**Hand-over after the visit to the teaching and water laboratories**

They want a small oil-free diaphragm vacuum pump for the bench, run from the mains. It will be used for filtration, for emptying desiccators and for moving gas. Their old oil pumps foul the samples and need constant care. Some benches will also use it as a small compressor.

What they need:

- **Flow:** at least 30 L/min of free air.
- **Vacuum:** 150 mbar absolute or lower.
- **Pressure:** up to 2 bar gauge at the outlet.
- **Duty:** up to eight hours a day, in rooms from 5 to 40 °C.
- **Gas:** air with water and ethanol vapour. A trap bottle keeps liquid out. No acids or strong solvents. The outside is wiped with 70% ethanol.
- **Size:** no more than 330 mm long, 220 mm wide and 210 mm high. That includes the gas fittings and the cord's strain relief, but not the hose and cord.
- **Mass:** 7 kg at most. One person carries it between rooms in one hand.
- **Standing:** it must not tip on a 10 degree slope, because some of it will stand on draining boards.
- **Connections:** G 1/4 female ports to ISO 228, facing the front, where the trap bottle stands. Their hose has a bore of 8 or 9 mm. Supply is 230 V, 50 Hz, through an earthed CEE 7/7 plug.
- **Safety:** IEC 61010-1, IP20.

We expect to sell 3,000 a year. To win the tender, the works cost should stay near 160 euro, including the motor. Processes and suppliers are open.

The technicians clean their pumps themselves. They want to reach the valves with ordinary tools, and they don't want seals that can go back the wrong way round.

# The design

## What 30 L/min and 2 bar ask for

A four-pole motor turns at about 1,400 rpm. Valves and dead room take their share, so I sweep 45 L/min to deliver 30. That is 32 cm³ a turn.

The 2 bar duty sets the loads, and the vacuum duty sets the dead room. The handle is sized for four times the weight: 4 × 59 = 236 N.

## Two heads in a V

| Layout | Result | Verdict |
|---|---|---|
| One large head | 82 mm effective diameter; 1,056 N on the rod; up to 3.2 N·m on the shaft | twice the torque peak |
| Two heads in line | heads 96 mm across, so 82 mm longer: 378 mm; shaft bending 528 × 104 / 269 = 204 MPa | too long |
| Two heads in a 90° V | rods 14 mm apart; 195 mm wide over the heads | chosen |

Each head has a 58 mm effective diameter and a 6 mm stroke, which sweeps 16 cm³. At 2 bar the rod carries 0.2 × π/4 × 58² = 528 N. The throws lie a quarter turn apart, so one head presses while the other draws. The torque peak is then at most 528 × 3 = 1.6 N·m.

Joined in series, the heads would pull deeper but sweep only 22 L/min. They are joined in parallel by two tubes behind the heads.

## An overhung shaft without a crankshaft

The motor is bought, with an IEC B14 flange and a shaft stepped from 17 to 14 mm. Two equal steel eccentrics slide onto it over one 5 mm key. They are clamped against the shoulder together with the flywheel.

The rod bearings have a 25 mm bore. A 20 mm bore would leave no wall on the eccentric: 10 − 3 − 7 = 0. The farther rod bends the shaft with 528 × 22 / 269 = 43 MPa at the shoulder. At the motor's own bearing I estimate 60 MPa.

Three holes in the flywheel, on the side of the throws, give 617 g·mm against the eccentrics and rods.

## A diaphragm clamped by metal, not by feel

The diaphragm is 2 mm of chloroprene round a woven nylon ply, which carries the pressure. A PTFE-faced diaphragm would stand stronger solvents, but it costs more, and water and ethanol vapour don't need it.

Head and retainer both seat on metal and leave 1.7 mm for the rubber. It is always squeezed by 15%, however hard a technician tightens the screws. The edges it rolls on are rounded.

## Keeping the dead room small

The chamber is 5.85 mm deep. The retainer rises to 3 + 2.5 = 5.5 mm, which leaves 0.35 mm. I estimate 1.7 cm³ of dead room in each head. Without leaks that gives 1,013 × 1.7 / 17.7 = 97 mbar.

The price is a close chain of sizes. I estimate that it scatters by 0.2 mm, so the neck rims, heads, eccentrics, rods and retainers carry tight tolerances.

The valves are 0.1 mm stainless reeds over 5 mm holes. Gas passes at a mean of 38 m/s during each half turn. The outlet reed lifts 7° onto a keeper; the inlet reed lifts freely.

## One casting for both heads

Left and right heads need opposite flow. A dividing web splits the space under the lid, and the front port opens into one of the two rooms. Milling the reed seats one way or the other makes that room the inlet or the outlet. One die therefore serves both heads, which helps the cost aim.

The lid gasket is alike in all four quarters, and its four outer screws stand on a rectangle. Every way it fits is right. Six screws open the lid. Four more release the head, once its links are undone.

Without a relief valve, a shut line could burst a hose or bottle. A boss on the casting's side is drilled on the outlet head for a G 1/8 relief valve, and stays blank on the inlet head. The valve opens into the outlet room, ahead of the port, and the lower tube joins the other head to it. It sits in the head because a lid can be turned round. It is set at 2.2 bar and must pass all 45 L/min by 2.5 bar, for which I estimate 1.6 mm² of opening. The manual must ask for hoses and bottles that stand 2.5 bar.

## Cooling, standing and carrying

The motor's fan draws air through the rear grille, over the windings and toward the finned heads. The shroud is an extrusion. A cast shroud would need another large die, and the extrusion brings tie-rod ports, a deck for the switch box and skirts for the rear feet in one section.

Feet straight under the crankcase pads would stand 17 mm from the middle. A foot plate moves them out to 37 mm. On 10° that holds a centre of mass up to 37 / tan 10° = 210 mm high, which is more than the whole pump's height.

The handle stands behind the V and reaches back over the centre of mass. A grip close over the switch box would leave the fingers only the 70 mm in front of the box, and a large hand is about 95 mm wide. So the grip stands 28 mm clear of the box and runs on over it, which makes the opening 104 mm long. Pulled with 236 N in the middle of such a hand, its root bears 236 × 49 / 340 = 34 MPa. I allow twice that, 68 MPa, in the worst corner; moist PA6-GF30 stands about 100.

## Materials and processes at 3,000 a year

| Pieces | Material | Process and what it asks |
|---|---|---|
| Crankcase, heads, lids, rods | aluminium A380 | die casting; draft, even walls, 0.5 mm stock on seats |
| Eccentrics, flywheel | free-cutting steel 11SMnPb30 | turning, broached keyways |
| Retainers | aluminium 6061-T6 | turning |
| Diaphragms | rubber CR on fabric | compression moulding; flat shape |
| Lid gaskets | rubber CR | steel-rule die; no thin webs |
| Reeds; keepers | stainless 301; 304 | stamping; no burr toward the reed |
| Shroud | aluminium 6063-T6 | extrusion; one section |
| Cover | aluminium 5052-H32 | laser cutting |
| Grille, foot plate, backing plate | steel S355 | laser cutting; flat shapes |
| Handle | PA6-GF30 | injection moulding |
| Switch box and lid | PC-ABS V0 | injection moulding; flame-retardant round mains parts |

The motor takes 3.0 kg of the 7 kg allowed, so the castings are aluminium.

Bought parts are the motor, bearings, shaft key, O-rings, fittings, tubes, hose, silencer, relief valve, feet, fasteners, switch, capacitor, fuse holder and cord set.

## Order of assembly

1. Press bearings and eccentrics into the rods, and lower the rods through the necks.
2. Slide the motor shaft through. Fit the flange screws, flywheel and end screw.
3. Fit diaphragms and retainers, then the heads with their reeds, the gaskets and the lids.
4. Fit the lower elbows with their link, then the upper elbows. Turn the shaft by hand and close the cover.
5. Fit the foot plate, shroud, grille and rear feet.
6. Lower the switch box over the motor leads, wire it and close it.
7. Fit the handle, then the upper link, relief valve, barb, silencer and hose.
8. Test earth, insulation, flow, vacuum and the relief valve.

## Check against the brief

| Target | Verdict |
|---|---|
| 30 L/min | to be tested; 45 L/min swept |
| 150 mbar | to be tested; 97 mbar without leaks |
| 2 bar gauge | to be tested, with the reeds' endurance, once the inlet reed is mended; long runs against a shut line not met yet |
| Eight hours a day at 5 to 40 °C | to be tested, cold starts too; a thermal switch guards the winding |
| Water and ethanol vapour | to be tested on the rubber parts |
| Wiping with 70% ethanol | to be tested on the paint and the PC-ABS box; if the box cracks round its screws, it needs another plastic |
| 330 × 220 × 210 mm | met: 296 × 202 × 209 mm |
| 7 kg | met: 5.98 kg |
| Carried in one hand | met: 104 mm of opening for a hand of 95 mm, and an estimated 68 MPa in the worst corner at 236 N; comfort to be tested |
| 10° slope | met: 37 mm from middle to foot |
| G 1/4 ports in front, 8 or 9 mm hose | met: 10 mm barb crests |
| 230 V, 50 Hz, CEE 7/7 | met: 230 V motor, whose 1,400 rpm fits four poles at 50 Hz, and an earthed CEE 7/7 plug |
| IEC 61010-1, IP20 | to be tested; a relief valve guards the outlet; the ignition hazard of ethanol vapour from the silencer has to be assessed |
| Valves within reach, seals that can't go wrong | met for the lid gaskets, the diaphragms and the outlet reeds under the lid; to be tested for the inlet reeds, as links and head must come off first and fresh thread lock must seal the reed screws |
| 160 euro | not costed, so the parts list must be priced before release; the shared head casting, the extruded shroud and the standard motor flange serve it |

Weak spots that are still open; the inlet reed's must be mended before release, for 2 bar as well as for a shut line:

- The inlet reed has no keeper. I estimate 670 MPa at 2 bar against a limit of 700. That 4% is too little for an estimate, so the reed must be mended and then leads the endurance test. Against a shut line the pressure reaches 2.5 bar, and the stress could grow to 670 × 2.5 / 2 = 838 MPa, so a long run there may break the reed. A keeper or a stiffer reed has to be worked out for it; the model has neither.
- Pushing the hose home takes an estimated 66 N, which is firm. If technicians can't manage it, the barb needs lower crests.
- The middle of a large hand comes about 30 mm behind the centre of mass, so the front hangs low unless the hand holds it level. If carrying trials go badly, the grip must come forward.
- At the four screw notches only about 2.7 mm of flat clamp seals the diaphragm. If it leaks under test, the head screws must move outward.
- Bleach must be kept off the aluminium.

design.py (build123d, millimetres) builds the pieces and their assembly, and ends with product, the parts list, where each made piece names the folder of its shop programs. Its other words: bodies: what moves as one, the first standing still; joins: how the copies of a body hold; joints: a tree, each at 0 in the pose drawn; after: joints that move first; holds_by: the pair that keeps a setting, or hand, or load; loose: taken away before the rest moves; stops: copies that meet at the end of a range; loops: pins that close a linkage; springs: their two ends; cables: drawn only; order: each copy with the way it comes from, and how far; show: about six seconds of the product at work; comes_out: pulls right out; along: threaded on before the wire is fixed; bends: pressed aside as the other moves; limbs: a latch, tab or flap that bends as part of its piece; yearly: how many are made in a year; spec: the ratings, loads, sizes and flows of such a product; harnesses: wires and cables with their ends, holds and runs, cut to length; tolerances: datums, sizes and fits that matter, by piece. Part 1 of 2:

FILE: design.py
"""Twin-head diaphragm vacuum pump: two heads in a 90 degree V that work in turn, joined in parallel."""
import math
from functools import cache

from build123d import *


UP = (Align.CENTER, Align.CENTER, Align.MIN)
DOWN = (Align.CENTER, Align.CENTER, Align.MAX)
CUT = Mode.SUBTRACT
LEFT, RIGHT = -1, 1
SIDES = (LEFT, RIGHT)
STOCK = 0.5  # on the machined faces of die castings
ROOT_R = 0.8  # in their inside corners, drawn only at the feet of ribs and at the rods' eyes

# Layout: the shaft runs along y, from the cover at y = 0
SHAFT_Z = 69
BANK = 45
HEAD_Y = {LEFT: 58, RIGHT: 44}  # staggered, as the rods run side by side

# Crankcase
DRUM_R, DRUM_SLOPE, DRUM_BORE_R, DRUM_L, BACK_WALL = 51.5, 1 / 75, 48, 90, 4
COVER_D, COVER_T, COVER_SCREW_R = 100, 1.5, 45
NECK_TOP, NECK_FLANGE, NECK_R, NECK_BORE_R, MOUTH_R = 66, 6, 30, 26, 34.5  # the top is the land under the diaphragm
FIN_TOP, FIN_PITCH, FULL_FINS, FINS = 53.5, 7, 2, 5
LUG_Y, LUG_TOP, LUG_HOLES = 72, 74, (59, 69)  # seat of the handle
PAD_X, PAD_Y, PAD_DROP = 17, 28, 53
NECK_TAP, COVER_TAP, LUG_TAP = (9.6, 11), (10, 12.5), (11.5, 14)  # tapped and drilled depths
VENT_D, VENT_Y = 6, 71  # breather

# Drive: 2 x 16 cm3 at 1400 rpm sweeps 45 L/min and delivers about 39; 1.7 cm3 of dead room leaves about 100 mbar
THROW = 3  # each rod has its own eccentric; the throws lie 45 degrees to either side of the key
THROW_AT = (THROW * math.sin(math.radians(BANK)), THROW * math.cos(math.radians(BANK)))  # with the key at +x
SHAFT_D, SHOULDER_D, SHAFT_TAP, BORE_CHAMFER = 14, 17, 14, 0.4
KEY_W, KEY_L, KEY_FLOOR, KEYWAY_TOP = 5, 36, 4, 9.3  # DIN 6885, from the shaft's axis
BEARING_BORE, BEARING_D, BEARING_W, RACE_T = 25, 42, 9, 2.5  # 61905-2RS
JOURNAL_D = BEARING_BORE + 0.01  # the middle of k6
SEAT_D = BEARING_D - 0.04  # shrunk on: 60 K of running heat takes 0.025 of this; cold, the thin eye closes the race by a third of it
CRANK_Y = (HEAD_Y[LEFT] + HEAD_Y[RIGHT]) / 2  # here the eccentrics meet, collar to collar
ECCENTRIC_L, COLLAR_D, COLLAR_L = 15, 29, CRANK_Y - HEAD_Y[RIGHT] - BEARING_W / 2
FLYWHEEL_D, FLYWHEEL_T, END_WASHER_T = 72, 12, 3
FLYWHEEL_FACE = CRANK_Y - ECCENTRIC_L - FLYWHEEL_T
SHAFT_END = FLYWHEEL_FACE + 1  # sunk, so that the end screw clamps flywheel and eccentrics against the shoulder
BALANCE_D, BALANCE_R, BALANCE_ANGLES = 12, 24, (-45, 0, 45)  # holes on the side of the throws
EYE_D, EYE_W, EYE_LIP_D, ROD_WEB = 49, 12, 39, 3.5

# Diaphragm and its clamps. Outlines are (radius, z); a third number rounds that corner
DIAPHRAGM_R, DIAPHRAGM_T, PLY_T, SQUEEZE = 45.5, 2, 0.3, 0.3  # head and retainer both seat on metal
DIAPHRAGM_GAP = DIAPHRAGM_T - SQUEEZE
PLATE_R, PLATE_DROP, SPIGOT_D, SPIGOT_DEPTH, ROD_TAP = 29, 2, 32, 1, (13.5, 16)  # top of the rod
ROD_CROWN = [(0, 0), (24, 0, 8), (PLATE_R, -PLATE_DROP)]  # the diaphragm rolls on it, clear of the head as the rod rocks
RETAINER_R, RETAINER_T, RETAINER_FLAT_R, SINK_D = 23.5, 2.5, 12, 11.2
RETAINER_RIM = [(21.5, 0, 8), (RETAINER_R, 0.6, 0.3), (RETAINER_R, 1.2, 0.3)]
LAND_R, RELIEF = 41, 0.5  # beyond the neck's land the rubber swells into a relief, which anchors it
NECK_LAND = [(MOUTH_R, -0.4), (35.8, 0, 8), (LAND_R, 0)]
PILOT_R, PILOT_H, PILOT_PLAY = 46, 1, 0.04  # the head enters the neck's rim, and 4 N m on its screws seat it there
RIM_H, RIM_CHAMFER, SEAM = DIAPHRAGM_GAP + PILOT_H, 0.3, 0.7
ROD_LEAN = math.degrees(math.asin(THROW / NECK_TOP))  # with the key down, both rods stand at mid-stroke

# Heads, measured from the face that clamps the diaphragm
HEAD_R, HEAD_BASE, HEAD_H, HEAD_SCREWS = 48, 6, 23, 60
TOP_GAP = 0.35  # over the retainer, 0.3 as it rocks; the toleranced chain scatters by 0.2 at worst
CHAMBER_H = THROW + RETAINER_T + TOP_GAP
CHAMBER = [(0, CHAMBER_H), (RETAINER_FLAT_R, CHAMBER_H), (23.8, 4.7, 2), (24.6, 3.6, 1), (35.4, 0, 10), (38, 0)]
ROOM_R, ROOM_FLOOR, DOME_R, DOME_H, WEB_W = 32.5, 5.5, 17, 9.5, 4
RIB_PITCH, SIDE_FINS, FRONT_FINS = 7.5, 6, (14, 20.5)
PORT_Z, PORT_Y, PORT_FACE_D = 12.5, 46, 19
G14, G14_PITCH, G14_CORE = 13.157, 1.337, 11.8  # ISO 228 G1/4
G18, G18_PITCH, G18_CORE = 9.728, 0.907, 8.8  # ISO 228 G1/8
LINK_X, LINK_Y, LINK_FACE_D = 12, 43, 16  # rear ports
REED_L, REED_W, REED_T, REED_HOLE, REED_SCREW_X, VALVE_D = 13, 7, 0.1, 3.2, 7.5, 5
REED_ROOT, REED_LIFT, KEEPER_T, KEEPER_BEND_R = 3.6, 7, 1, 1  # from its root a reed lifts so many degrees, the outlet reed onto its keeper
SEAT_W, INLET_BAY_D, INLET_SEAT, OUTLET_SEAT = 7.5, 9.5, 7.6, 10.6
LID_TAP, PORT_TAP, LINK_TAP, SAFETY_TAP = (9, 11), (11, 16), (8, 16), (8, 17)
GASKET_T, GASKET_GAP = 1, 0.8  # squeezed by 0.8 N m on the lid screws
LID_R, LID_PLATE, LID_H, LID_SEAT, BLIND_BOSS_X = 36.5, 3, 8, 5.5, 19.5
LID_SCREW_X, LID_SCREW_Y, WEB_SCREW = 23.5, 20.5, 18.5  # not square, so that the gasket can't go on crosswise
LID_SCREWS = [(x * LID_SCREW_X, y * LID_SCREW_Y) for x in SIDES for y in SIDES] + [(0, y * WEB_SCREW) for y in SIDES]

# Gas fittings
SEAL_BORE, SEAL_CORD, GLAND_D, GLAND_H, STEM_L = 13, 1.5, 17, 1.2, 8  # O-ring in a recess; the fitting seats on metal
FITTING_D, BARB_COLLAR, BARB_HEX, BARB_L, BARB_CREST = 18.5, 1.5, 6.5, 27.5, 10  # for hose of 8 or 9 mm bore
HOSE_D, HOSE_BORE = 12, 8
SILENCER_L, SILENCER_END, SILENCER_SLOTS = 33, 2.5, 12
STEM = [(0, -STEM_L), (5.8, -STEM_L), (G14 / 2, 0.8 - STEM_L), (G14 / 2, 0), (FITTING_D / 2, 0)]
ELBOW_H, ELBOW_REACH, TUBE_STOP, LINK_RISE = 15, 23.5, 5, 6  # the lower link arches clear of the motor

# Motor: flange IEC B14 size 56
MOTOR_SPIGOT, MOTOR_SCREW_R, MOTOR_SEAT_R, RING_Y = 50, 32.5, 41, 123
TIE_R, TIE_L, TIE_ANGLES = 55, 122, (-37, 65, 115, 217)
TIES = [(TIE_R * math.cos(math.radians(a)), TIE_R * math.sin(math.radians(a))) for a in TIE_ANGLES]

# Shroud, measured from the shaft
SHROUD_R, SHROUD_WALL, SHROUD_Y, SHROUD_END = 58.5, 3, 129, 238
DECK_W, DECK_Z, DECK_T = 58, 65, 5
FLANK_X, FLANK_Z, SKIRT_X, SKIRT_TOP, SKIRT_Z, SKIRT_T, SKIRT_Y = 56, -32, 45, -43, -60, 8, 148
SKIRT_CUT, SKIRT_HOLE_Y, SKIRT_HOLE_Z = 30, 158, -53
GRILLE_T, GRILLE_RINGS, GRILLE_SLOT = 2, (16, 23, 30, 37, 44), 4

# Feet
FOOT_X, FOOT_Y, FOOT_PLATE_T, FOOT_TAP = 37, 53, 3, (9.5, 12)
FOOT_H = SHAFT_Z - PAD_DROP - FOOT_PLATE_T
REAR_FOOT_X, REAR_FOOT_Y, REAR_FOOT_H = SKIRT_X - SKIRT_T / 2, 224, SHAFT_Z + SKIRT_Z

# Handle: its side, as y and height over the shaft
HANDLE_SIDE = [(LUG_Y, 53), (LUG_Y, 76), (84, 139.5), (206, 138), (207, 126), (103, 122), (93, 53)]  # four large fingers fit, the last over the switch box
HANDLE_FOOT_W, HANDLE_TOP_W, HANDLE_WALL, GRIP_EDGE_R, CROOK_R = 17.5, 14.5, 3, 1.2, 8
HANDLE_SEAT_T, SLEEVE_D = 4, 6  # steel sleeves through this wall keep the screws tight
BACKING_W, BACKING_L, BACKING_T = 9, 20, 3  # spreads their pull to the handle's flanks

# Switch box, measured from the middle of its underside
BOX_W, BOX_L, BOX_H, BOX_WALL, BOX_DRAFT = 90, 64, 27.5, 2, 1
BOX_X, BOX_Y = 18, SHROUD_END - BOX_L / 2
BOX_LID_H, BOX_LID_SEAT, BOX_LIP = 3.5, 1.5, 1.5  # the lid's skirt goes over the lip and sheds spills
BOX_POSTS = [(-40.5, -27.5), (40.5, 9.5), (-10, 27.5)]
CAPACITOR_SIZE, CAPACITOR_AT, EAR_X, EAR_T, CAPACITOR_TABS = (47, 34, 20), (18.5, -12), -29.5, 2, 24
EAR_SCREW = (CAPACITOR_AT[0] + EAR_X, CAPACITOR_AT[1])
BOX_SCREWS = {(-26, 24): BOX_WALL, (4, 24.5): BOX_WALL, EAR_SCREW: BOX_WALL + EAR_T}  # and what each clamps
LEAD_HOLE, LEAD_HOLE_D = (-32, -13), 16  # passes the leads with their terminals on
EARTHS = [(-4, 13), (-11, -24)]  # screws for the earth of the cord and of the motor
ROCKER_Y, ROCKER_Z, ROCKER_CUT = 7, 15, (19.2, 22)
CORD_X, CORD_Z, CORD_HOLE, CORD_D, BUSH_REACH = -36, 11, (11.1, 10), 6, 22  # holes: diameter, and across the flats that stop turning
FUSE_Y, FUSE_Z, FUSE_HOLE = 21, 16, (12.5, 11.5)
LOCK_T, TAG_T = 0.5, 0.8  # toothed washer and earth tag
PLUG_R, PLUG_NOSE, PLUG_L, PLUG_FLOOR = 19.75, 17.5, 62, 15.2  # CEE 7/7

# Bought switch, measured from its panel. In each pole a sprung plunger rides on the tongue of a contact blade and throws it over centre
ROCKER_PIVOT, ROCKER_TILT, ROCKER_BACK, FINGER_X, FINGER_Z = 1, 10, 2, 7, 2.6  # the last three from the pivot
WELL_L, WELL_FLOOR, OVERTRAVEL = 16.9, -4.6, 0.1  # the blades land before the rocker does
POLE_Y, POLE_ROOM, TAB_T, TAB_W = 5.5, (12, 7), 0.8, 4.8
BLADE_PIVOT, BLADE_TILT, BLADE_T, BLADE_ARM, BLADE_TAIL, BLADE_WAIST, TONGUE_W, CONTACT_X = -9, 20, 0.5, 5.8, 1.5, 3.2, 1.6, 5
PLUNGER_D, PLUNGER_L, BEAD_D, GUIDE_D, GUIDE_L = 2.5, 3, 1.5, 4.2, 7.2
CLICK_WIRE, CLICK_COILS, CLICK_FREE, CLICK_FITTED = 0.35, 6, 5.6, 4.5  # the plunger's coil spring
CLICK_RATE = 81500 * CLICK_WIRE**4 / (8 * (PLUNGER_D - CLICK_WIRE) ** 3 * CLICK_COILS)  # N/mm, in spring steel
TONGUE_H, PLUNGER_REACH = ((ROCKER_PIVOT - BLADE_PIVOT) * math.sin(math.radians(a)) / math.sin(math.radians(ROCKER_TILT + BLADE_TILT))
                           for a in (ROCKER_TILT, BLADE_TILT))  # from each pivot to the bead on the tongue's tip
PLUNGER_STROKE = TONGUE_H + PLUNGER_REACH - (ROCKER_PIVOT - BLADE_PIVOT)


def rounded(*points):
    """A face in the xz plane; a third number rounds that corner."""
    face = Face(Wire.make_polygon([(x, 0, z) for x, z, *_ in points]))
    for x, z, radius in (point for point in points if len(point) == 3):
        face = face.fillet_2d(radius, face.vertices().sort_by_distance((x, 0, z))[:1])
    return face


def raised(points, height):
    return [(r, z + height, *radius) for r, z, *radius in points]


def turned(*points, mode=Mode.ADD):
    """Revolves an outline of (radius, z) about z, at the current locations."""
    return add(Solid.revolve(rounded(*points), 360, Axis.Z), mode=mode)


def tapped(d, core, depth, drilled):
    """A tapped hole that runs down from the current locations."""
    turned((0, 0), (d / 2, 0), (d / 2, -depth), (core / 2, -depth), (core / 2, -drilled), (0, -drilled - 0.3 * core), mode=CUT)


def rib(length, height, root, tip):
    """A drafted rib along x with rounded foot and crest, standing on the current locations."""
    half = [(root / 2 + 1, -0.5), (root / 2 + 1, 0), (root / 2, 0, ROOT_R), (tip / 2, height, 0.5)]
    section = rounded(*half, *[(-y, *rest) for y, *rest in reversed(half)])
    add(Solid.extrude(Location((-length / 2, 0, 0), 90) * section, (length, 0, 0)))


def hexagon(across_flats, z, height, mode=Mode.ADD, taper=0):
    corners = [Vector(across_flats / math.sqrt(3), 0, z).rotate(Axis.Z, 60 * k) for k in range(6)]
    extrude(Face(Wire.make_polygon(corners)), height, taper=taper, mode=mode)


def front(x, y, z):
    """A place whose z points to the cover."""
    return Location((x, y, z), (90, 0, 0))


def rear(x, y, z):
    return Location((x, y, z), (-90, 0, 0))


def under(x, y, z):
    return Location((x, y, z), (180, 0, 0))


def neck(side, height=0):
    return Location((0, HEAD_Y[side], 0), (0, side * BANK, 0)) * Pos(0, 0, height)


def half_turn(side):
    """What is on the left is the right one turned round."""
    return Rot(0, 0, 90 - 90 * side)


def rod(side, height=0):
    return neck(side) * half_turn(side) * Location((THROW, 0, 0), (0, -ROD_LEAN, 0)) * Pos(0, 0, height)


def on_shaft(y):
    """A place on the shaft whose z points to the cover, and x to the key."""
    return front(0, y, 0) * Rot(0, 0, -90)


def skirt_cut(side):
    return Location((side * SKIRT_X, SKIRT_Y, SKIRT_TOP), (0, -side * SKIRT_CUT, 0))


def box_wall(x, y, z, facing):
    """A place on a drafted wall of the switch box: z points out, x down."""
    return Pos(x, y, 0) * Rot(0, 0, facing) * Rot(0, BOX_DRAFT, 0) * Pos(0, 0, z) * Rot(0, 90, 0)


KEY_SEAT = under(0, SHAFT_END + 2 + KEY_L / 2, -KEY_FLOOR)
SAFETY_PORT = Location((1 - HEAD_R, 0, PORT_Z), (0, -90, 0))  # on the outlet head, for the relief valve: z points out, x up
ROCKER_SEAT = box_wall(-BOX_W / 2, ROCKER_Y, ROCKER_Z, 180)
CORD_SEAT = box_wall(CORD_X, BOX_L / 2, CORD_Z, 90)
FUSE_SEAT = box_wall(BOX_W / 2, FUSE_Y, FUSE_Z, 0)
ROCKER_OFF, ROCKER_ON = (Location((0, 0, ROCKER_PIVOT), (0, side * ROCKER_TILT, 0)) for side in SIDES)
BLADE_OFF, BLADE_ON = (Location((0, 0, BLADE_PIVOT), (0, -side * BLADE_TILT, 0)) for side in SIDES)
POLES = [Pos(0, side * POLE_Y) for side in SIDES]


def fin(z):
    """Thickest at the parting."""
    with BuildPart() as part:
        with BuildSketch(Plane.YZ):
            Polygon((0, z + 1.4), (-HEAD_R, z + 0.7), (-HEAD_R, z - 0.7), (0, z - 1.4), (HEAD_R, z - 0.7), (HEAD_R, z + 0.7), align=None)
        extrude(amount=HEAD_R, both=True)
        root = math.sqrt(DRUM_R**2 - (z - 4.3) ** 2)
        with BuildSketch(Plane.XY.offset(z)):  # fills the wedge between fin and drum
            Polygon((root, -HEAD_R), (root + 1.2, 0), (root, HEAD_R), (-root, HEAD_R), (-root - 1.2, 0), (-root, -HEAD_R), align=None)
        extrude(amount=-FIN_PITCH)
        Cylinder(HEAD_R - 0.2, NECK_TOP, align=UP, mode=Mode.INTERSECT)
    return part.part


def finned_neck(side):
    """Solid neck of the crankcase. Its lowest fins stand on the outer side only."""
    flange, top, screw = NECK_TOP - NECK_FLANGE, NECK_TOP + RIM_H + STOCK, HEAD_SCREWS / 2
    with BuildPart() as part:
        for k in reversed(range(FINS)):
            add(fin(FIN_TOP - k * FIN_PITCH))
            if k == FULL_FINS:
                split(bisect_by=Plane((0, 0, 0), z_dir=(side, 0, 0)))
        with BuildSketch(Plane.YZ):  # only the top fin passes the ends of the drum
            for y, out in ((2 - HEAD_Y[side], -30), (DRUM_L - 2 - HEAD_Y[side], 30)):
                Polygon((y, 0), (y + out, 0), (y + out, FIN_TOP - 0.3), (y, FIN_TOP - 0.75), align=None)
        extrude(amount=HEAD_R, both=True, mode=CUT)
        turned((0, 20), (NECK_R, 20), (NECK_R, 47), (40, flange - 1.3), (HEAD_R, flange), (HEAD_R, top), (0, top))
        with BuildSketch(Plane.XY.offset(FIN_TOP)):  # screw bosses and the middle rib
            Polygon((screw + 5, -screw), (screw + 5.8, 0), (screw + 5, screw), (screw - 5, screw), (screw - 5.8, 0), (screw - 5, -screw), align=None)
            mirror(about=Plane.YZ)
            with GridLocations(HEAD_SCREWS, HEAD_SCREWS, 2, 2):
                Circle(5)
            Polygon((1, -47.5), (2.5, 0), (1, 47.5), (-1, 47.5), (-2.5, 0), (-1, -47.5), align=None)
        extrude(amount=flange - FIN_TOP + 1)
    return part.part


def crank_room():
    """Inside of the drum, with the cover's recess and four ribs for its screws."""
    depth = DRUM_L - BACK_WALL
    with BuildPart() as room:
        with Locations(rear(0, 0, 0)):
            Cone(DRUM_BORE_R, DRUM_BORE_R - 1.4, depth, align=UP)
        with BuildSketch(front(0, depth, 0)), PolarLocations(COVER_SCREW_R + 3, 4, 45):
            SlotCenterToCenter(6, 9)
        extrude(amount=depth, taper=0.55, mode=CUT)
        with Locations(rear(0, 0, 0)):
            Cylinder(COVER_D / 2 + 0.3, COVER_T, align=UP)
    return room.part


def crankcase_casting():
    with BuildPart() as case:
        add([neck(side) * finned_neck(side) for side in SIDES])
        with BuildSketch(Plane.XY.offset(DRUM_R)):  # room for the handle's leg
            Polygon((-9, LUG_Y), (9, LUG_Y), (10, 110), (-10, 110), align=None)
        extrude(amount=40, mode=CUT)
        for side, y in HEAD_Y.items():  # each half of the drum is widest under its neck
            with BuildPart():
                with Locations(rear(0, 0, 0)):
                    turned((0, 0), (DRUM_R, 0), (DRUM_R + DRUM_SLOPE * y, y), (DRUM_R, DRUM_L + STOCK), (0, DRUM_L + STOCK))
                if side == LEFT:
                    split(bisect_by=Plane((-4.5, y, 0), z_dir=(-14, -1, 0)))
        with BuildPart():  # handle lug
            with BuildSketch():
                Polygon((-3.5, HEAD_Y[RIGHT]), (4.5, HEAD_Y[RIGHT]), (4, LUG_Y), (-4, LUG_Y), (-4.5, HEAD_Y[LEFT]), align=None)
            extrude(amount=LUG_TOP + 2)
            split(bisect_by=Plane(Location((0, LUG_Y, LUG_TOP), (-1.5, 0, 0))), keep=Keep.BOTTOM)
        for side, y in HEAD_Y.items():  # fills the wedges between lug and fins
            with BuildSketch(Plane.YZ), Locations((0, 58), (0, 68)):
                Polygon((HEAD_Y[RIGHT], 0.3), (y + 1, 0), (LUG_Y, 0.4), (LUG_Y, 2.2), (HEAD_Y[RIGHT], 2.2), align=None)
            extrude(amount=6.5 * side)
        with BuildSketch(rear(0, HEAD_Y[RIGHT], 59)):  # core-outs in the lug and behind the cover's ribs
            SlotCenterToCenter(5, 3.6, rotation=90)
        extrude(amount=11, taper=2, mode=CUT)
        with Locations(*[rear(0, LUG_Y, z) for z in LUG_HOLES]):
            Cone(1.25, 1.55, 8, align=DOWN, mode=CUT)
        with Locations(rear(0, DRUM_L + STOCK, 0)), PolarLocations(COVER_SCREW_R + 2, 3, -45, 270):
            Cone(1.7, 2.3, 15, align=DOWN, mode=CUT)
        for side in SIDES:  # foot pads
            with BuildPart():
                with BuildSketch(Pos(side * PAD_X, PAD_Y, -40)):
                    Circle(4)
                    Polygon((-4, 0), (4, 0), (4.5, HEAD_Y[side] - PAD_Y), (-4.5, HEAD_Y[side] - PAD_Y), align=None)
                extrude(amount=-20)
                split(bisect_by=Plane(Location((0, PAD_Y, -PAD_DROP - 0.35), (-1, 0, 0))))
        add(crank_room(), mode=CUT)
        land, rim = NECK_TOP + STOCK, NECK_TOP + RIM_H + STOCK
        with Locations(*map(neck, SIDES)):
            turned((0, 30), (NECK_BORE_R - 0.4, 30), (NECK_BORE_R + 0.3, 48), (MOUTH_R - 0.1, 58), (MOUTH_R + 0.2, land),
                   (PILOT_R - 0.7, land), (PILOT_R - 0.4, rim), (0, rim), mode=CUT)
            with Locations((0, 0, land)), GridLocations(HEAD_SCREWS, HEAD_SCREWS, 2, 2):
                Cone(1.45, 1.95, 10, align=DOWN, mode=CUT)
        with Locations(rear(0, DRUM_L - BACK_WALL, 0)):
            Cone(MOTOR_SPIGOT / 2 - 0.4, MOTOR_SPIGOT / 2 - 0.8, BACK_WALL + STOCK, align=UP, mode=CUT)
    return case.part


def make_crankcase():
    with BuildPart() as case:
        add(crankcase_casting())
        with Locations(rear(0, DRUM_L, 0)):  # seat for the B14 motor flange
            Cylinder(MOTOR_SEAT_R, 1, align=UP, mode=CUT)
            Cylinder(MOTOR_SPIGOT / 2, BACK_WALL, align=DOWN, mode=CUT)
            with PolarLocations(MOTOR_SCREW_R, 4):
                Cylinder(5.5 / 2, BACK_WALL, align=DOWN, mode=CUT)
        with Locations(*[rear(0, LUG_Y, z) for z in LUG_HOLES]):
            tapped(4, 3.3, *LUG_TAP)
        with Locations(front(0, COVER_T, 0)), PolarLocations(COVER_SCREW_R, 4, 45):
            tapped(4, 3.3, *COVER_TAP)
        with Locations(*[neck(side, NECK_TOP) for side in SIDES]):
            turned(*NECK_LAND, (LAND_R, -RELIEF), (PILOT_R, -RELIEF), (PILOT_R, RIM_H - RIM_CHAMFER), (PILOT_R + RIM_CHAMFER, RIM_H),
                   (HEAD_R - SEAM, RIM_H), (HEAD_R - SEAM, RIM_H - SEAM), (HEAD_R + 1, RIM_H - SEAM), (HEAD_R + 1, RIM_H + 1), (MOUTH_R, RIM_H + 1), mode=CUT)
            with GridLocations(HEAD_SCREWS, HEAD_SCREWS, 2, 2):
                tapped(5, 4.2, *NECK_TAP)
        with Locations(under(0, 0, -PAD_DROP)):
            Box(60, 2 * DRUM_L, 3, align=UP, mode=CUT)
        with Locations(*[under(side * PAD_X, PAD_Y, -PAD_DROP) for side in SIDES]):
            Cylinder(4 / 2, 12, align=DOWN, mode=CUT)
        with Locations(under(0, VENT_Y, -PAD_DROP)):
            Cylinder(VENT_D / 2, 12, align=DOWN, mode=CUT)
    return case.part


def make_cover():
    with BuildPart() as cover:
        Cylinder(COVER_D / 2, COVER_T, align=UP)
        with PolarLocations(COVER_SCREW_R, 4, 45):
            Hole(4.5 / 2)
    return cover.part


def keyed_bore(length):
    r, c = SHAFT_D / 2, BORE_CHAMFER
    with BuildPart() as bore:
        turned((0, 0), (r + c, 0), (r, c), (r, length - c), (r + c, length), (0, length))
        Box(KEYWAY_TOP, KEY_W, length, align=(Align.MIN, Align.CENTER, Align.MIN))
    return bore.part


def make_eccentric():
    r, collar = JOURNAL_D / 2, COLLAR_D / 2
    with BuildPart() as eccentric:
        with Locations(THROW_AT):
            turned((0, 0), (collar, 0), (collar, COLLAR_L), (r, COLLAR_L), (r, ECCENTRIC_L - 1.5), (r - 0.4, ECCENTRIC_L), (0, ECCENTRIC_L))
        add(keyed_bore(ECCENTRIC_L), mode=CUT)
    return eccentric.part


def make_flywheel():
    with BuildPart() as wheel:
        Cylinder(FLYWHEEL_D / 2, FLYWHEEL_T, align=UP)
        chamfer(wheel.edges().filter_by(GeomType.CIRCLE), 0.5)
        add(keyed_bore(FLYWHEEL_T), mode=CUT)
        with Locations(*[Rot(0, 0, a) * Pos(BALANCE_R, 0) for a in BALANCE_ANGLES]):
            Hole(BALANCE_D / 2)
    return wheel.part


def eye_core():
    lip, seat, floor = EYE_LIP_D / 2, BEARING_D / 2 - STOCK, STOCK - BEARING_W / 2
    with BuildPart() as core, Locations(rear(0, 0, 0)):
        turned((0, -EYE_W / 2), (lip, -EYE_W / 2), (lip + 0.2, floor), (seat - 0.25, floor), (seat + 0.25, EYE_W / 2), (0, EYE_W / 2))
    return core.part


def rod_casting():
    with BuildPart() as casting:
        with BuildSketch(Plane.XZ):  # web
            Polygon((-11, 20), (11, 20), (8, 48), (17, NECK_TOP - 3), (-17, NECK_TOP - 3), (-8, 48), align=None)
        extrude(amount=ROD_WEB / 2, both=True, taper=3)
        with Locations(*[half_turn(side) * rear(0, ROD_WEB / 2, 35) * Rot(0, 0, 90) for side in SIDES]):
            rib(28, 2.75, 3.4, 3.1)
        with BuildSketch(Plane.XZ):
            Circle(EYE_D / 2)
        extrude(amount=EYE_W / 2, both=True, taper=2)
        fillet(casting.edges(Select.NEW), ROOT_R)
        with Locations((0, 0, NECK_TOP)):
            turned(*raised(ROD_CROWN, STOCK), (PLATE_R, -3.2), (9, -5.5, 3), (5, -8, 3), (5, -19), (3.5, -21), (0, -21))
        with Locations((0, 0, NECK_TOP + STOCK)):
            turned((0, 0), (SPIGOT_D / 2 - 0.4, 0), (SPIGOT_D / 2 - 0.6, -SPIGOT_DEPTH), (1.8, -SPIGOT_DEPTH), (1.3, -12), (0, -12), mode=CUT)
        add(eye_core(), mode=CUT)
    return casting.part


def make_connecting_rod():
    """The bearing goes in from +y, against a lip."""
    seat, mouth = SEAT_D / 2, EYE_W / 2
    with BuildPart() as part:
        add(rod_casting())
        with Locations(rear(0, 0, 0)):
            turned((0, -BEARING_W / 2), (seat, -BEARING_W / 2), (seat, mouth - 0.5), (seat + 0.5, mouth), (0, mouth), mode=CUT)
        with Locations((0, 0, NECK_TOP)):
            turned(*ROD_CROWN, (PLATE_R + 1, 1), (0, 1), mode=CUT)
            Cylinder(SPIGOT_D / 2, SPIGOT_DEPTH, align=DOWN, mode=CUT)
            tapped(5, 4.2, *ROD_TAP)
    return part.part


def diaphragm_layer(radius, thickness):
    with BuildPart() as layer:
        with BuildSketch():
            Circle(radius)
            Circle(SPIGOT_D / 2 - 0.2, mode=CUT)  # tight on the retainer's spigot
            with PolarLocations(HEAD_SCREWS / math.sqrt(2) + 3, 4, 45):  # notches for the head screws
                SlotCenterToCenter(6, 5.5, mode=CUT)
        extrude(amount=thickness / 2, both=True)
    return layer.part


def make_diaphragm_ply():
    """Woven nylon; it carries the pressure, with about 7 N/mm at 2 bar."""
    return diaphragm_layer(DIAPHRAGM_R - 1.5, PLY_T)


def make_diaphragm():
    """Vulcanised flat round its ply, and alike on both sides. Drawn free, so that the leaning rod and retainer press into it"""
    with BuildPart() as diaphragm:
        add(diaphragm_layer(DIAPHRAGM_R, DIAPHRAGM_T))
        add(make_diaphragm_ply(), mode=CUT)
    return diaphragm.part


def make_retainer_plate():
    spigot, foot = SPIGOT_D / 2 - 0.05, -DIAPHRAGM_GAP - SPIGOT_DEPTH
    with BuildPart() as plate:
        turned((0, foot), (spigot - 0.3, foot), (spigot, foot + 0.3), (spigot, 0), *RETAINER_RIM, (RETAINER_FLAT_R, RETAINER_T), (0, RETAINER_T))
        with Locations((0, 0, RETAINER_T)):
            CounterSinkHole(5.5 / 2, SINK_D / 2, counter_sink_angle=90)
    return plate.part


@cache
def rooms():
    """The two valve rooms under the lid. The web turns aside, so that the front port opens into the room at -x."""
    with BuildSketch() as plan:
        Circle(ROOM_R)
        for end in ((0, LID_R), (LID_SCREW_X, -LID_SCREW_Y)):
            SlotCenterPoint((end[0] / 2, (end[1] - WEB_SCREW) / 2), end, WEB_W, mode=CUT)
        with Locations(*LID_SCREWS):
            Circle(4.2, mode=CUT)
        fillet(plan.vertices().filter_by(lambda v: abs(v.Y) > 1 and abs(v.Y) not in (WEB_SCREW, LID_SCREW_Y)), 1.2)
    return plan.sketch


@cache
def head_casting():
    top, fin = HEAD_H + STOCK, HEAD_H - HEAD_BASE - 0.5
    with BuildPart() as head:
        turned((0, -STOCK), (HEAD_R + 1, -STOCK), (HEAD_R + 1, HEAD_BASE), (LID_R + 0.5, HEAD_BASE), (LID_R, top), (0, top))
        with Locations((0, 0, HEAD_BASE)), GridLocations(0, RIB_PITCH, 1, SIDE_FINS):
            rib(2 * HEAD_R, fin, 2.9, 1.6)
        with Locations(*[Location((side * x, -HEAD_R / 2, HEAD_BASE), 90) for side in SIDES for x in FRONT_FINS]):
            rib(HEAD_R, fin, 2.9, 1.6)
        for x, y, r in ((0, -PORT_Y - STOCK, 10), (-LINK_X, LINK_Y + STOCK, 7), (LINK_X, LINK_Y + STOCK, 7)):  # port bosses
            with BuildPart():
                with BuildSketch(front(x, 0, PORT_Z)):
                    Circle(r)
                    Polygon((-r - 0.3, -9), (r + 0.3, -9), (r, 0), (-r, 0), align=None)
                extrude(amount=-1.1 * y)
                split(bisect_by=Plane((0, y, PORT_Z), z_dir=(0, -y, -1)))
        with BuildSketch(SAFETY_PORT * Pos(0, 0, -12)):  # boss for the relief valve, blank on the inlet head
            Circle(7)
            Polygon((-9, -7.3), (0, -7), (0, 7), (-9, 7.3), align=None)
        extrude(amount=15)
        turned((0, -STOCK), (HEAD_R, -STOCK), (HEAD_R - 0.6, top), (0, top), mode=Mode.INTERSECT)
        for room in rooms().faces():
            with BuildPart(mode=CUT) as hollow:
                extrude(Pos(0, 0, top) * room, ROOM_FLOOR - top)
                draft(hollow.faces().filter_by(Axis.Z, reverse=True), Plane.XY.offset(top), -2)
        turned((0, ROOM_FLOOR), (ROOM_R - 2, ROOM_FLOOR), (DOME_R, DOME_H), (0, DOME_H))
        with BuildSketch(Plane.XY.offset(ROOM_FLOOR)):  # pad for the outlet seat
            SlotCenterToCenter(2 * (REED_SCREW_X + REED_L), SEAT_W + 2.4)
        extrude(amount=OUTLET_SEAT + STOCK - ROOM_FLOOR, taper=3)
        turned(*raised(CHAMBER, -STOCK), (0, -2), mode=CUT)
        with Locations(rear(0, -PORT_Y - 1, PORT_Z)):  # cored ports
            Cone(G14_CORE / 2 - 0.3, G14_CORE / 2 - 0.9, 12.5, align=UP, mode=CUT)
        with Locations(*[front(side * LINK_X, LINK_Y + 1, PORT_Z) for side in SIDES]):
            Cone(G18_CORE / 2 - 0.25, G18_CORE / 2 - 0.75, 10.5, align=UP, mode=CUT)
    return head.part


def head_plate(side):
    """One casting serves both heads; the outlet reed is seated in the room on this side."""
    screw = side * REED_SCREW_X
    with BuildPart() as head:
        add(head_casting())
        Cylinder(HEAD_R + 1, HEAD_H, align=UP, mode=Mode.INTERSECT)
        turned(*CHAMBER, (0, -2), mode=CUT)
        turned((PILOT_R - PILOT_PLAY, 0), (HEAD_R + 1, 0), (HEAD_R + 1, PILOT_H), (PILOT_R - PILOT_PLAY, PILOT_H), mode=CUT)
        for way, seat in ((-1, INLET_SEAT), (1, OUTLET_SEAT)):
            with BuildSketch(Pos(screw + way * side * REED_L / 2, 0, seat)):
                SlotCenterToCenter(REED_L, SEAT_W)
            extrude(amount=3 * way, mode=CUT)
            with Locations((screw + way * side * REED_L, 0)):
                Hole(VALVE_D / 2)
        with Locations((screw - side * REED_L, 0, INLET_SEAT)):  # lets the gas round the tip of the sunk reed
            Cylinder(INLET_BAY_D / 2, 3, align=DOWN, mode=CUT)
        with Locations((screw, 0)):  # tapped: the screw holds the inlet reed by itself, and its thread lock seals the hole
            Hole(3 / 2)
        with GridLocations(HEAD_SCREWS, HEAD_SCREWS, 2, 2):
            Hole(5.5 / 2)
        with Locations(*[(x, y, HEAD_H) for x, y in LID_SCREWS]):
            tapped(4, 3.3, *LID_TAP)
        with Locations(front(0, -PORT_Y, PORT_Z)):
            Cylinder(PORT_FACE_D / 2, 5, align=UP, mode=CUT)
            Cylinder(GLAND_D / 2, GLAND_H, align=DOWN, mode=CUT)
            tapped(G14, G14_CORE, *PORT_TAP)
        with Locations(*[rear(x * LINK_X, LINK_Y, PORT_Z) for x in SIDES]):
            Cylinder(LINK_FACE_D / 2, 6, align=UP, mode=CUT)
            tapped(G18, G18_CORE, *LINK_TAP)
        if side == LEFT:
            with Locations(SAFETY_PORT):
                Cylinder(LINK_FACE_D / 2, 6, align=UP, mode=CUT)
                tapped(G18, G18_CORE, *SAFETY_TAP)
    return head.part


def make_inlet_head():
    return head_plate(RIGHT)


def make_outlet_head():
    return head_plate(LEFT)


def reed_blank(thickness):
    with BuildPart() as reed:
        with BuildSketch():
            with Locations((REED_L / 2, 0)):
                SlotCenterToCenter(REED_L, REED_W)
            Circle(REED_HOLE / 2, mode=CUT)
        extrude(amount=thickness)
    return reed.part


def make_reed():
    return reed_blank(REED_T)


def make_reed_keeper():
    """Clamps the outlet reed along a straight edge and ends its lift. The walls of the sunk seat keep it in line."""
    blank, root = reed_blank(KEEPER_T), Plane.YZ.offset(REED_ROOT)
    bend = Axis((REED_ROOT, 0, KEEPER_T + KEEPER_BEND_R), (0, -1, 0))
    with BuildPart() as keeper:
        add(blank.split(root, Keep.BOTTOM))
        revolve(keeper.faces().sort_by(Axis.X)[-1], bend, REED_LIFT)
        add(blank.split(root, Keep.TOP).rotate(bend, REED_LIFT))
    return keeper.part


def gasket_windows():
    """Alike in all four quarters, so that the web is covered whichever way round the gasket lies."""
    with BuildSketch() as windows:
        add(rooms().faces().sort_by(Axis.X)[-1])
        split(bisect_by=Plane.XZ)
        mirror(about=Plane.XZ)
        mirror(about=Plane.YZ)
    return windows.sketch


def make_lid_gasket():
    with BuildPart() as gasket:
        with BuildSketch():
            Circle(LID_R)
            add(gasket_windows(), mode=CUT)
            with Locations(*LID_SCREWS):
                Circle(4.5 / 2, mode=CUT)
        extrude(amount=GASKET_T)
    return gasket.part


def lid_casting():
    high, grid = LID_H - LID_PLATE, 3 * RIB_PITCH
    with BuildPart() as lid:
        with Locations((0, 0, LID_PLATE)):
            with GridLocations(0, 2 * RIB_PITCH, 1, 4):
                rib(2 * grid, high, 2.3, 1.6)
            with Locations(Rot(0, 0, 90)), GridLocations(0, RIB_PITCH, 1, 7):
                rib(2 * LID_R, high, 2.3, 1.6)
            with GridLocations(2 * grid + 16, RIB_PITCH, 2, SIDE_FINS):  # in line with the head's fins
                rib(16, high, 2.3, 1.6)
        Cylinder(LID_R - 1, LID_H, align=UP, mode=Mode.INTERSECT)
        turned((0, -STOCK), (LID_R, -STOCK), (LID_R - 0.3, LID_H), (LID_R - 2.2, LID_H), (LID_R - 2.6, LID_PLATE), (0, LID_PLATE))
        with Locations(*LID_SCREWS):
            turned((0, LID_PLATE), (5.1, LID_PLATE), (4.8, LID_H), (0, LID_H))
            turned((0, -STOCK), (2.25, -STOCK), (2.55, LID_SEAT), (3.7, LID_SEAT), (3.85, LID_H), (0, LID_H), mode=CUT)
        with GridLocations(2 * BLIND_BOSS_X, 0, 2, 1):  # blind bosses
            turned((0, LID_PLATE), (8.3, LID_PLATE), (8, LID_H + 1), (4.8, LID_H + 1), (4.5, LID_H + 3.5), (0, LID_H + 3.5))
            turned((0, LID_H), (2, LID_H), (2.3, LID_H + 3.5), (0, LID_H + 3.5), mode=CUT)
            turned((0, -STOCK), (5.4, -STOCK), (4.8, LID_SEAT), (0, LID_SEAT), mode=CUT)
    return lid.part


def make_head_lid():
    with BuildPart() as lid:
        add(lid_casting())
        split(bisect_by=Plane.XY)
    return lid.part


def handle_hollow():
    """The channel inside the handle, open below and behind."""
    (y, foot), (_, knee), (nose, top), (tail, tail_top) = HANDLE_SIDE[:4]
    w, seat = HANDLE_WALL, y + HANDLE_SEAT_T
    with BuildPart() as hollow:
        with BuildSketch(Plane.YZ):
            Polygon((seat, foot), (tail + 4, foot), (tail - w, tail_top - w), (nose + 2.5, top - w), (seat, knee + 1), align=None)
        extrude(amount=10, both=True)
        with BuildSketch(Plane.XZ):
            Polygon((w - HANDLE_FOOT_W / 2, foot), (HANDLE_FOOT_W / 2 - w, foot), (HANDLE_TOP_W / 2 - w, top), (w - HANDLE_TOP_W / 2, top), align=None)
        extrude(amount=-220, mode=Mode.INTERSECT)
        fillet(hollow.edges().filter_by(lambda e: e.center().Z > foot + 1), 1)
    return hollow.part


def handle_moulding():
    foot, top = HANDLE_SIDE[0][1], HANDLE_SIDE[2][1]
    with BuildPart() as handle:
        with BuildSketch(Plane.YZ) as side:
            Polygon(*reversed(HANDLE_SIDE), align=None)
            fillet(side.vertices().sort_by(Axis.Y)[-2:], 3)
            fillet(side.vertices().sort_by_distance(HANDLE_SIDE[5])[0], CROOK_R)
        extrude(amount=10, both=True)
        with BuildSketch(Plane.XZ):
            Polygon((-HANDLE_FOOT_W / 2, foot), (HANDLE_FOOT_W / 2, foot), (HANDLE_TOP_W / 2, top), (-HANDLE_TOP_W / 2, top), align=None)
        extrude(amount=-220, mode=Mode.INTERSECT)
        flanks = handle.edges().filter_by(lambda e: abs(e.center().X) > 5)
        fillet(flanks.filter_by(lambda e: e.center().Z > 128 or e.center().Y < 80), 1.8)
        add(handle_hollow(), mode=CUT)
        grip = handle.faces().sort_by_distance((HANDLE_TOP_W / 2 - 1, 150, 119))[0]
        fillet(grip.edges().filter_by(lambda e: e.length > 50), GRIP_EDGE_R)
    return handle.part


def make_handle():
    with BuildPart() as handle:
        add(handle_moulding())
        with Locations(*[rear(0, LUG_Y, z) for z in LUG_HOLES]):
            Cylinder(SLEEVE_D / 2, HANDLE_SEAT_T, align=UP, mode=CUT)
    return handle.part


def make_backing_plate():
    with BuildPart() as plate:
        with BuildSketch():
            RectangleRounded(BACKING_W, BACKING_L, 1.5)
            with GridLocations(0, LUG_HOLES[1] - LUG_HOLES[0], 1, 2):
                Circle(4.3 / 2, mode=CUT)
        extrude(amount=BACKING_T)
    return plate.part


def make_foot_plate():
    with BuildPart() as plate:
        with BuildSketch():
            with BuildLine():
                Polyline((-FOOT_X, FOOT_Y), (-PAD_X, PAD_Y + 4), (PAD_X, PAD_Y + 4), (FOOT_X, FOOT_Y))
                offset(amount=10)
            make_face()
            for x, y, d in ((FOOT_X, FOOT_Y, 5.5), (PAD_X, PAD_Y, 4.5)):
                with Locations((-x, y), (x, y)):
                    Circle(d / 2, mode=CUT)
        extrude(amount=FOOT_PLATE_T)
    return plate.part


@cache
def shroud_section():
    with BuildSketch() as section:
        with Locations(*[(side * REAR_FOOT_X, SKIRT_Z) for side in SIDES]):
            Rectangle(SKIRT_T, 22, align=(Align.CENTER, Align.MIN))
        fillet(section.vertices().group_by(Axis.Y)[0], 0.5)
        for wall, deck, mode in ((0, 0, Mode.ADD), (SHROUD_WALL, DECK_T, CUT)):
            Circle(SHROUD_R - wall, mode=mode)
            RectangleRounded(DECK_W - 2 * wall, DECK_Z - deck, 1.5, align=(Align.CENTER, Align.MIN), mode=mode)
            corner = [(SKIRT_X - wall / 2, SKIRT_TOP + wall), (FLANK_X - wall, FLANK_Z + wall / 2), (FLANK_X - wall, 0)]
            Polygon(*corner, *[(-x, z) for x, z in reversed(corner)], align=None, mode=mode)
        with Locations(*[Rot(0, 0, a) * Pos(TIE_R, 0) for a in TIE_ANGLES]):  # ports for the tie rods
            Circle(4.8)
            Circle(4.6 / 2, mode=CUT)
            Rectangle(6, 2.5, align=(Align.MAX, Align.CENTER), mode=CUT)
    return section.sketch


def make_shroud():
    with BuildPart() as shroud:
        extrude(front(0, SHROUD_END, 0) * shroud_section(), SHROUD_END - SHROUD_Y)
        with Locations(*map(skirt_cut, SIDES)):  # the skirts end short of the front
            Box(40, 30, 20, align=(Align.CENTER, Align.MAX, Align.MAX), mode=CUT)
        with Locations(*[under(side * REAR_FOOT_X, REAR_FOOT_Y, SKIRT_Z) for side in SIDES]):
            tapped(4, 3.3, *FOOT_TAP)
        with Locations(*[Location((side * REAR_FOOT_X, SKIRT_HOLE_Y, SKIRT_HOLE_Z), (0, 90, 0)) for side in SIDES]):
            Cylinder(3 / 2, SKIRT_T, mode=CUT)
        with Locations((BOX_X, BOX_Y, DECK_Z)):
            with Locations(*BOX_SCREWS, *EARTHS):
                Cylinder(4 / 2, DECK_T, align=DOWN, mode=CUT)
            with Locations(LEAD_HOLE):
                Cylinder(LEAD_HOLE_D / 2, DECK_T, align=DOWN, mode=CUT)
    return shroud.part


def make_grille():
    with BuildPart() as grille:
        with BuildSketch():
            add(Face(shroud_section().face().outer_wire()))
            with Locations(*TIES):
                Circle(4.5 / 2, mode=CUT)
            for r in GRILLE_RINGS:
                spoke = math.degrees(GRILLE_SLOT / r)
                with PolarLocations(0, 4):
                    SlotArc(Edge.make_circle(r, start_angle=spoke, end_angle=90 - spoke), GRILLE_SLOT, mode=CUT)
        extrude(amount=GRILLE_T)
    return grille.part


def box_room():
    with BuildPart() as room:
        with BuildSketch(Plane.XY.offset(BOX_WALL)):
            RectangleRounded(BOX_W - 2 * BOX_WALL, BOX_L - 2 * BOX_WALL, 1)
        extrude(amount=BOX_H - BOX_WALL, taper=-BOX_DRAFT)
        fillet(room.edges().group_by(Axis.Z)[0], 0.8)
    return room.part


def make_switch_box():
    with BuildPart() as box:
        with BuildSketch():
            RectangleRounded(BOX_W, BOX_L, 3)
        extrude(amount=BOX_H - BOX_LIP, taper=-BOX_DRAFT)
        with BuildSketch(Plane.XY.offset(BOX_H - BOX_LIP)):
            RectangleRounded(BOX_W - 1, BOX_L - 1, 2.5)
        extrude(amount=BOX_LIP, taper=2)
        add(box_room(), mode=CUT)
        with Locations(*BOX_POSTS):
            Cone(3.6, 3.3, BOX_H, align=UP)
            turned((0, BOX_H), (1.15, BOX_H), (1.1, BOX_H - 9), (0, BOX_H - 9), mode=CUT)
            Cone(2.1, 1.8, BOX_H - 11, align=UP, mode=CUT)
        with Locations(LEAD_HOLE):  # collar that lines the hole in the shroud
            r, end = LEAD_HOLE_D / 2, -DECK_T - 1
            turned((0, 0), (r - 0.2, 0), (r - 0.3, end), (0, end))
            turned((0, BOX_WALL), (r - 1.7, BOX_WALL), (r - 1.9, end), (0, end), mode=CUT)
        with Locations(*BOX_SCREWS):
            Hole(4.5 / 2)
        with BuildSketch(), Locations(*EARTHS):  # windows, in which the earth tags and their wires lie on the shroud
            Polygon((5.5, -5), (5.5, 5), (-10, 5), (-22, 2), (-22, -2), (-10, -5), align=None)
        extrude(amount=BOX_WALL, mode=CUT)
        with BuildSketch(Plane(ROCKER_SEAT).offset(-2.5)):
            Rectangle(*ROCKER_CUT)
        extrude(amount=5, taper=-0.6, mode=CUT)
        for seat, (d, flats) in ((CORD_SEAT, CORD_HOLE), (FUSE_SEAT, FUSE_HOLE)):
            with BuildSketch(seat):
                Circle(d / 2)
                Rectangle(d + 1, flats, mode=Mode.INTERSECT)
            extrude(amount=2.5, both=True, mode=CUT)
    return box.part


def box_lid_room():
    with BuildPart() as room:
        with BuildSketch():
            RectangleRounded(BOX_W - 4, BOX_L - 4, 1)
            with Locations(*BOX_POSTS):
                RectangleRounded(12, 12, 3, mode=CUT)
        extrude(amount=BOX_LID_H - BOX_WALL, taper=3)
        fillet(room.edges().group_by(Axis.Z)[-1], 0.6)
        with BuildSketch(Plane.XY.offset(-BOX_LIP)):
            RectangleRounded(BOX_W - 0.6, BOX_L - 0.6, 2.7)
        extrude(amount=BOX_LIP, taper=2)
    return room.part


def make_box_lid():
    with BuildPart() as lid:
        with BuildSketch(Plane.XY.offset(-BOX_LIP)):
            RectangleRounded(BOX_W + 2, BOX_L + 2, 4)
        extrude(amount=BOX_LIP + BOX_LID_H, taper=4)
        fillet(lid.edges().group_by(Axis.Z)[-1], 2.5)
        with BuildSketch(Plane.XY.offset(BOX_LID_SEAT)):  # sunk for the screws, and open to the edge
            with Locations(*[(1.05 * x, 1.07 * y) for x, y in BOX_POSTS]):
                RectangleRounded(10, 10, 2.9)
        extrude(amount=BOX_LID_H, taper=-3, mode=CUT)
        add(box_lid_room(), mode=CUT)
        with Locations(*BOX_POSTS):
            Hole(3.3 / 2)
    return lid.part


# Bought parts

def make_motor_end_shield():
    with BuildPart() as shield:
        with Locations(rear(0, DRUM_L, 0)):
            ring, end, spigot = RING_Y - DRUM_L, SHROUD_Y - DRUM_L, MOTOR_SPIGOT / 2 - 0.01
            turned((SHOULDER_D / 2 + 0.1, -2.5), (spigot, -2.5), (spigot, 0), (40, 0), (40, 2), (43, 4), (43, ring),
                   (51.5, ring), (51.5, end), (39, end), (39, 12), (SHOULDER_D / 2 + 0.1, 12))
            with PolarLocations(MOTOR_SCREW_R, 4):
                Cylinder(5 / 2, 10, align=UP, mode=CUT)
            with Locations((0, 0, 13)), PolarLocations(41, 24):  # air slots
                Box(8, 6, ring - 14, align=UP, mode=CUT)
        for a in TIE_ANGLES:
            lower = math.sin(math.radians(a)) < 0
            with Locations(front(0, SHROUD_Y, 0) * Rot(0, 0, a) * Pos(TIE_R, 0)):
                Box(18 if lower else 11, 13, 10 if lower else SHROUD_Y - RING_Y, align=UP)
                Cylinder(4 / 2, 10, align=UP, mode=CUT)
                if lower:
                    with Locations((5.5, 0)):
                        Cylinder(3 / 2, 10, align=UP, mode=CUT)
    return shield.part


def make_motor_stator():
    with BuildPart() as stator:
        with Locations(rear(0, SHROUD_Y, 0)):
            turned((SHOULDER_D / 2 + 0.1, -26), (38.5, -26), (38.5, 0), (48, 0), (48, 50), (42, 50), (42, 72), (36, 78), (SHOULDER_D / 2 + 0.1, 78))
    return stator.part


def make_key():
    with BuildPart() as key:
        with BuildSketch():
            SlotOverall(KEY_L, KEY_W, rotation=90)
        extrude(amount=KEY_W)
    return key.part


def make_motor_rotor():
    """At 2 bar the rods bend the shaft with 60 MPa at the motor's bearing, and 45 at the shoulder."""
    with BuildPart() as rotor:
        with Locations(rear(0, 0, 0)):
            r, shoulder, end = SHAFT_D / 2 - 0.005, CRANK_Y + ECCENTRIC_L, SHROUD_END - 10
            turned((0, SHAFT_END), (r - 0.5, SHAFT_END), (r, SHAFT_END + 0.5), (r, shoulder), (SHOULDER_D / 2, shoulder), (SHOULDER_D / 2, end), (0, end))
        with Locations(rear(0, SHAFT_END, 0)):
            Cylinder(5 / 2, SHAFT_TAP, align=UP, mode=CUT)
        add(KEY_SEAT * make_key(), mode=CUT)
        with Locations(rear(0, SHROUD_END - 26, 0)):  # fan
            Cylinder(12, 16, align=UP)
            with PolarLocations(28, 7):
                Box(35, 2, 16, align=UP)
    return rotor.part


def make_ring(bore, outside, height):
    with BuildPart() as ring:
        Cylinder(outside / 2, height, align=UP)
        Hole(bore / 2)
    return ring.part


def make_bearing_outer_ring():
    """Balls, cage and seals are drawn as part of this ring"""
    r, lip, race, w = BEARING_D / 2, BEARING_BORE / 2 + RACE_T + 0.05, BEARING_D / 2 - RACE_T, BEARING_W
    with BuildPart() as ring:
        turned((lip, 0.3), (race, 0.3), (race, 0), (r, 0), (r, w), (race, w), (race, w - 0.3), (lip, w - 0.3))
    return ring.part


def make_screw(d, length, head, drive, size):
    """head: its outline from the shank outward; drive: "hex", "slot" or "cross"."""
    top = head[-1][1]
    with BuildPart() as screw:
        turned((0, -length), (0.38 * d, -length), (d / 2, 0.12 * d - length), *head, (0, top))
        if drive == "hex":
            hexagon(size, top, -0.6 * size, CUT)
        else:
            with Locations((0, 0, top)), PolarLocations(0, 2 if drive == "cross" else 1, angular_range=180):
                Box(size, 0.27 * d, 0.6 * d, mode=CUT)
    return screw.part

def make_cap_screw(d, length):
    r = {4: 3.5, 5: 4.25}[d]
    return make_screw(d, length, [(d / 2, 0), (r, 0), (r, 0.9 * d), (0.9 * r, d)], "hex", d - 1)


def make_pan_screw(d, length, r, high):
    return make_screw(d, length, [(d / 2, 0), (r, 0), (r, 0.45 * high), (0.85 * r, 0.8 * high), (0.6 * r, high)], "cross", d)


def make_lock_washer(bore, outside, height):
    """Pressed flat; its teeth cut through the paint."""
    with BuildPart() as washer:
        add(make_ring(bore, outside, height))
        with PolarLocations(outside / 2, 8):
            Box(outside / 4, 0.15 * outside, height, align=UP, mode=CUT)
    return washer.part


def make_tie_rod():
    with BuildPart() as stud:
        Cylinder(4 / 2, TIE_L, align=DOWN)
    return stud.part


def make_nut(d, across_flats, height, dome=0):
    with BuildPart() as nut:
        hexagon(across_flats, 0, height)
        if dome:
            Cylinder(0.475 * across_flats, dome, align=UP)
            fillet(nut.edges().sort_by(Axis.Z)[-1], 0.45 * across_flats)
        Cylinder(d / 2, 0.75 * dome or height, align=UP, mode=CUT)
    return nut.part


def make_foot(d, height):
    with BuildPart() as foot:
        Cylinder(d / 2, height, align=DOWN)
        fillet(foot.edges().sort_by(Axis.Z)[0], 1.5)
        Cylinder(d / 2 - 1, 1.5, align=DOWN, mode=CUT)
    return foot.part


def make_foot_stud(d, thread, length):
    with BuildPart() as stud:
        turned((0, -1.5), (d / 2 - 1, -1.5), (d / 2 - 1, 0), (thread / 2, 0), (thread / 2, length), (0, length))
    return stud.part


def make_elbow():
    """Stud, O-ring, swivelling body and collet are drawn as one solid"""
    with BuildPart() as elbow:
        turned((0, -6), (G18 / 2, -6), (G18 / 2, 5), (7.2, 5), (7.2, ELBOW_H + 5), (5, ELBOW_H + 7.5), (0, ELBOW_H + 7.5))
        hexagon(13, 0, 4.5)
        with Locations(Location((0, 0, ELBOW_H), (0, 90, 0))):
            turned((0, 0), (7, 0), (7, 21), (5, 21), (5, 22), (6, 22), (6, ELBOW_REACH), (0, ELBOW_REACH))
            turned((0, 0), (2.8, 0), (2.8, TUBE_STOP), (4, TUBE_STOP), (4, ELBOW_REACH), (0, ELBOW_REACH), mode=CUT)
        turned((0, -6), (2.9, -6), (2.9, ELBOW_H + 3), (0, ELBOW_H + 3), mode=CUT)
    return elbow.part


def make_relief_valve():
    """Seat, poppet, spring and face seal are drawn as one solid"""
    with BuildPart() as valve:
        turned((0, -6), (G18 / 2, -6), (G18 / 2, 0), (6.2, 0), (6.2, 15), (5.2, 16), (0, 16))
        hexagon(13, 0, 5)
        turned((0, -6), (2.5, -6), (2.5, 2), (0, 2), mode=CUT)
        with Locations((0, 0, 9)), PolarLocations(6, 4):  # vents
            Box(4, 2, 4, align=UP, mode=CUT)
    return valve.part


def make_port_seal():
    with BuildPart() as ring:
        Torus((SEAL_BORE + SEAL_CORD) / 2, SEAL_CORD / 2)
    return ring.part


def make_hose_barb():
    crest, root = BARB_CREST / 2, 4.2
    teeth = [point for z in (BARB_L - 15, BARB_L - 10, BARB_L - 5) for point in ((root, z), (crest, z + 0.2), (crest, z + 0.7))]
    with BuildPart() as barb:
        turned(*STEM, (FITTING_D / 2, BARB_COLLAR), (root, BARB_COLLAR), *teeth, (3.9, BARB_L), (0, BARB_L))
        hexagon(15, BARB_COLLAR, BARB_HEX - BARB_COLLAR)
        turned((0, -STEM_L), (4, -STEM_L), (4, 2), (2.8, 4), (2.8, BARB_L), (0, BARB_L), mode=CUT)
    return barb.part
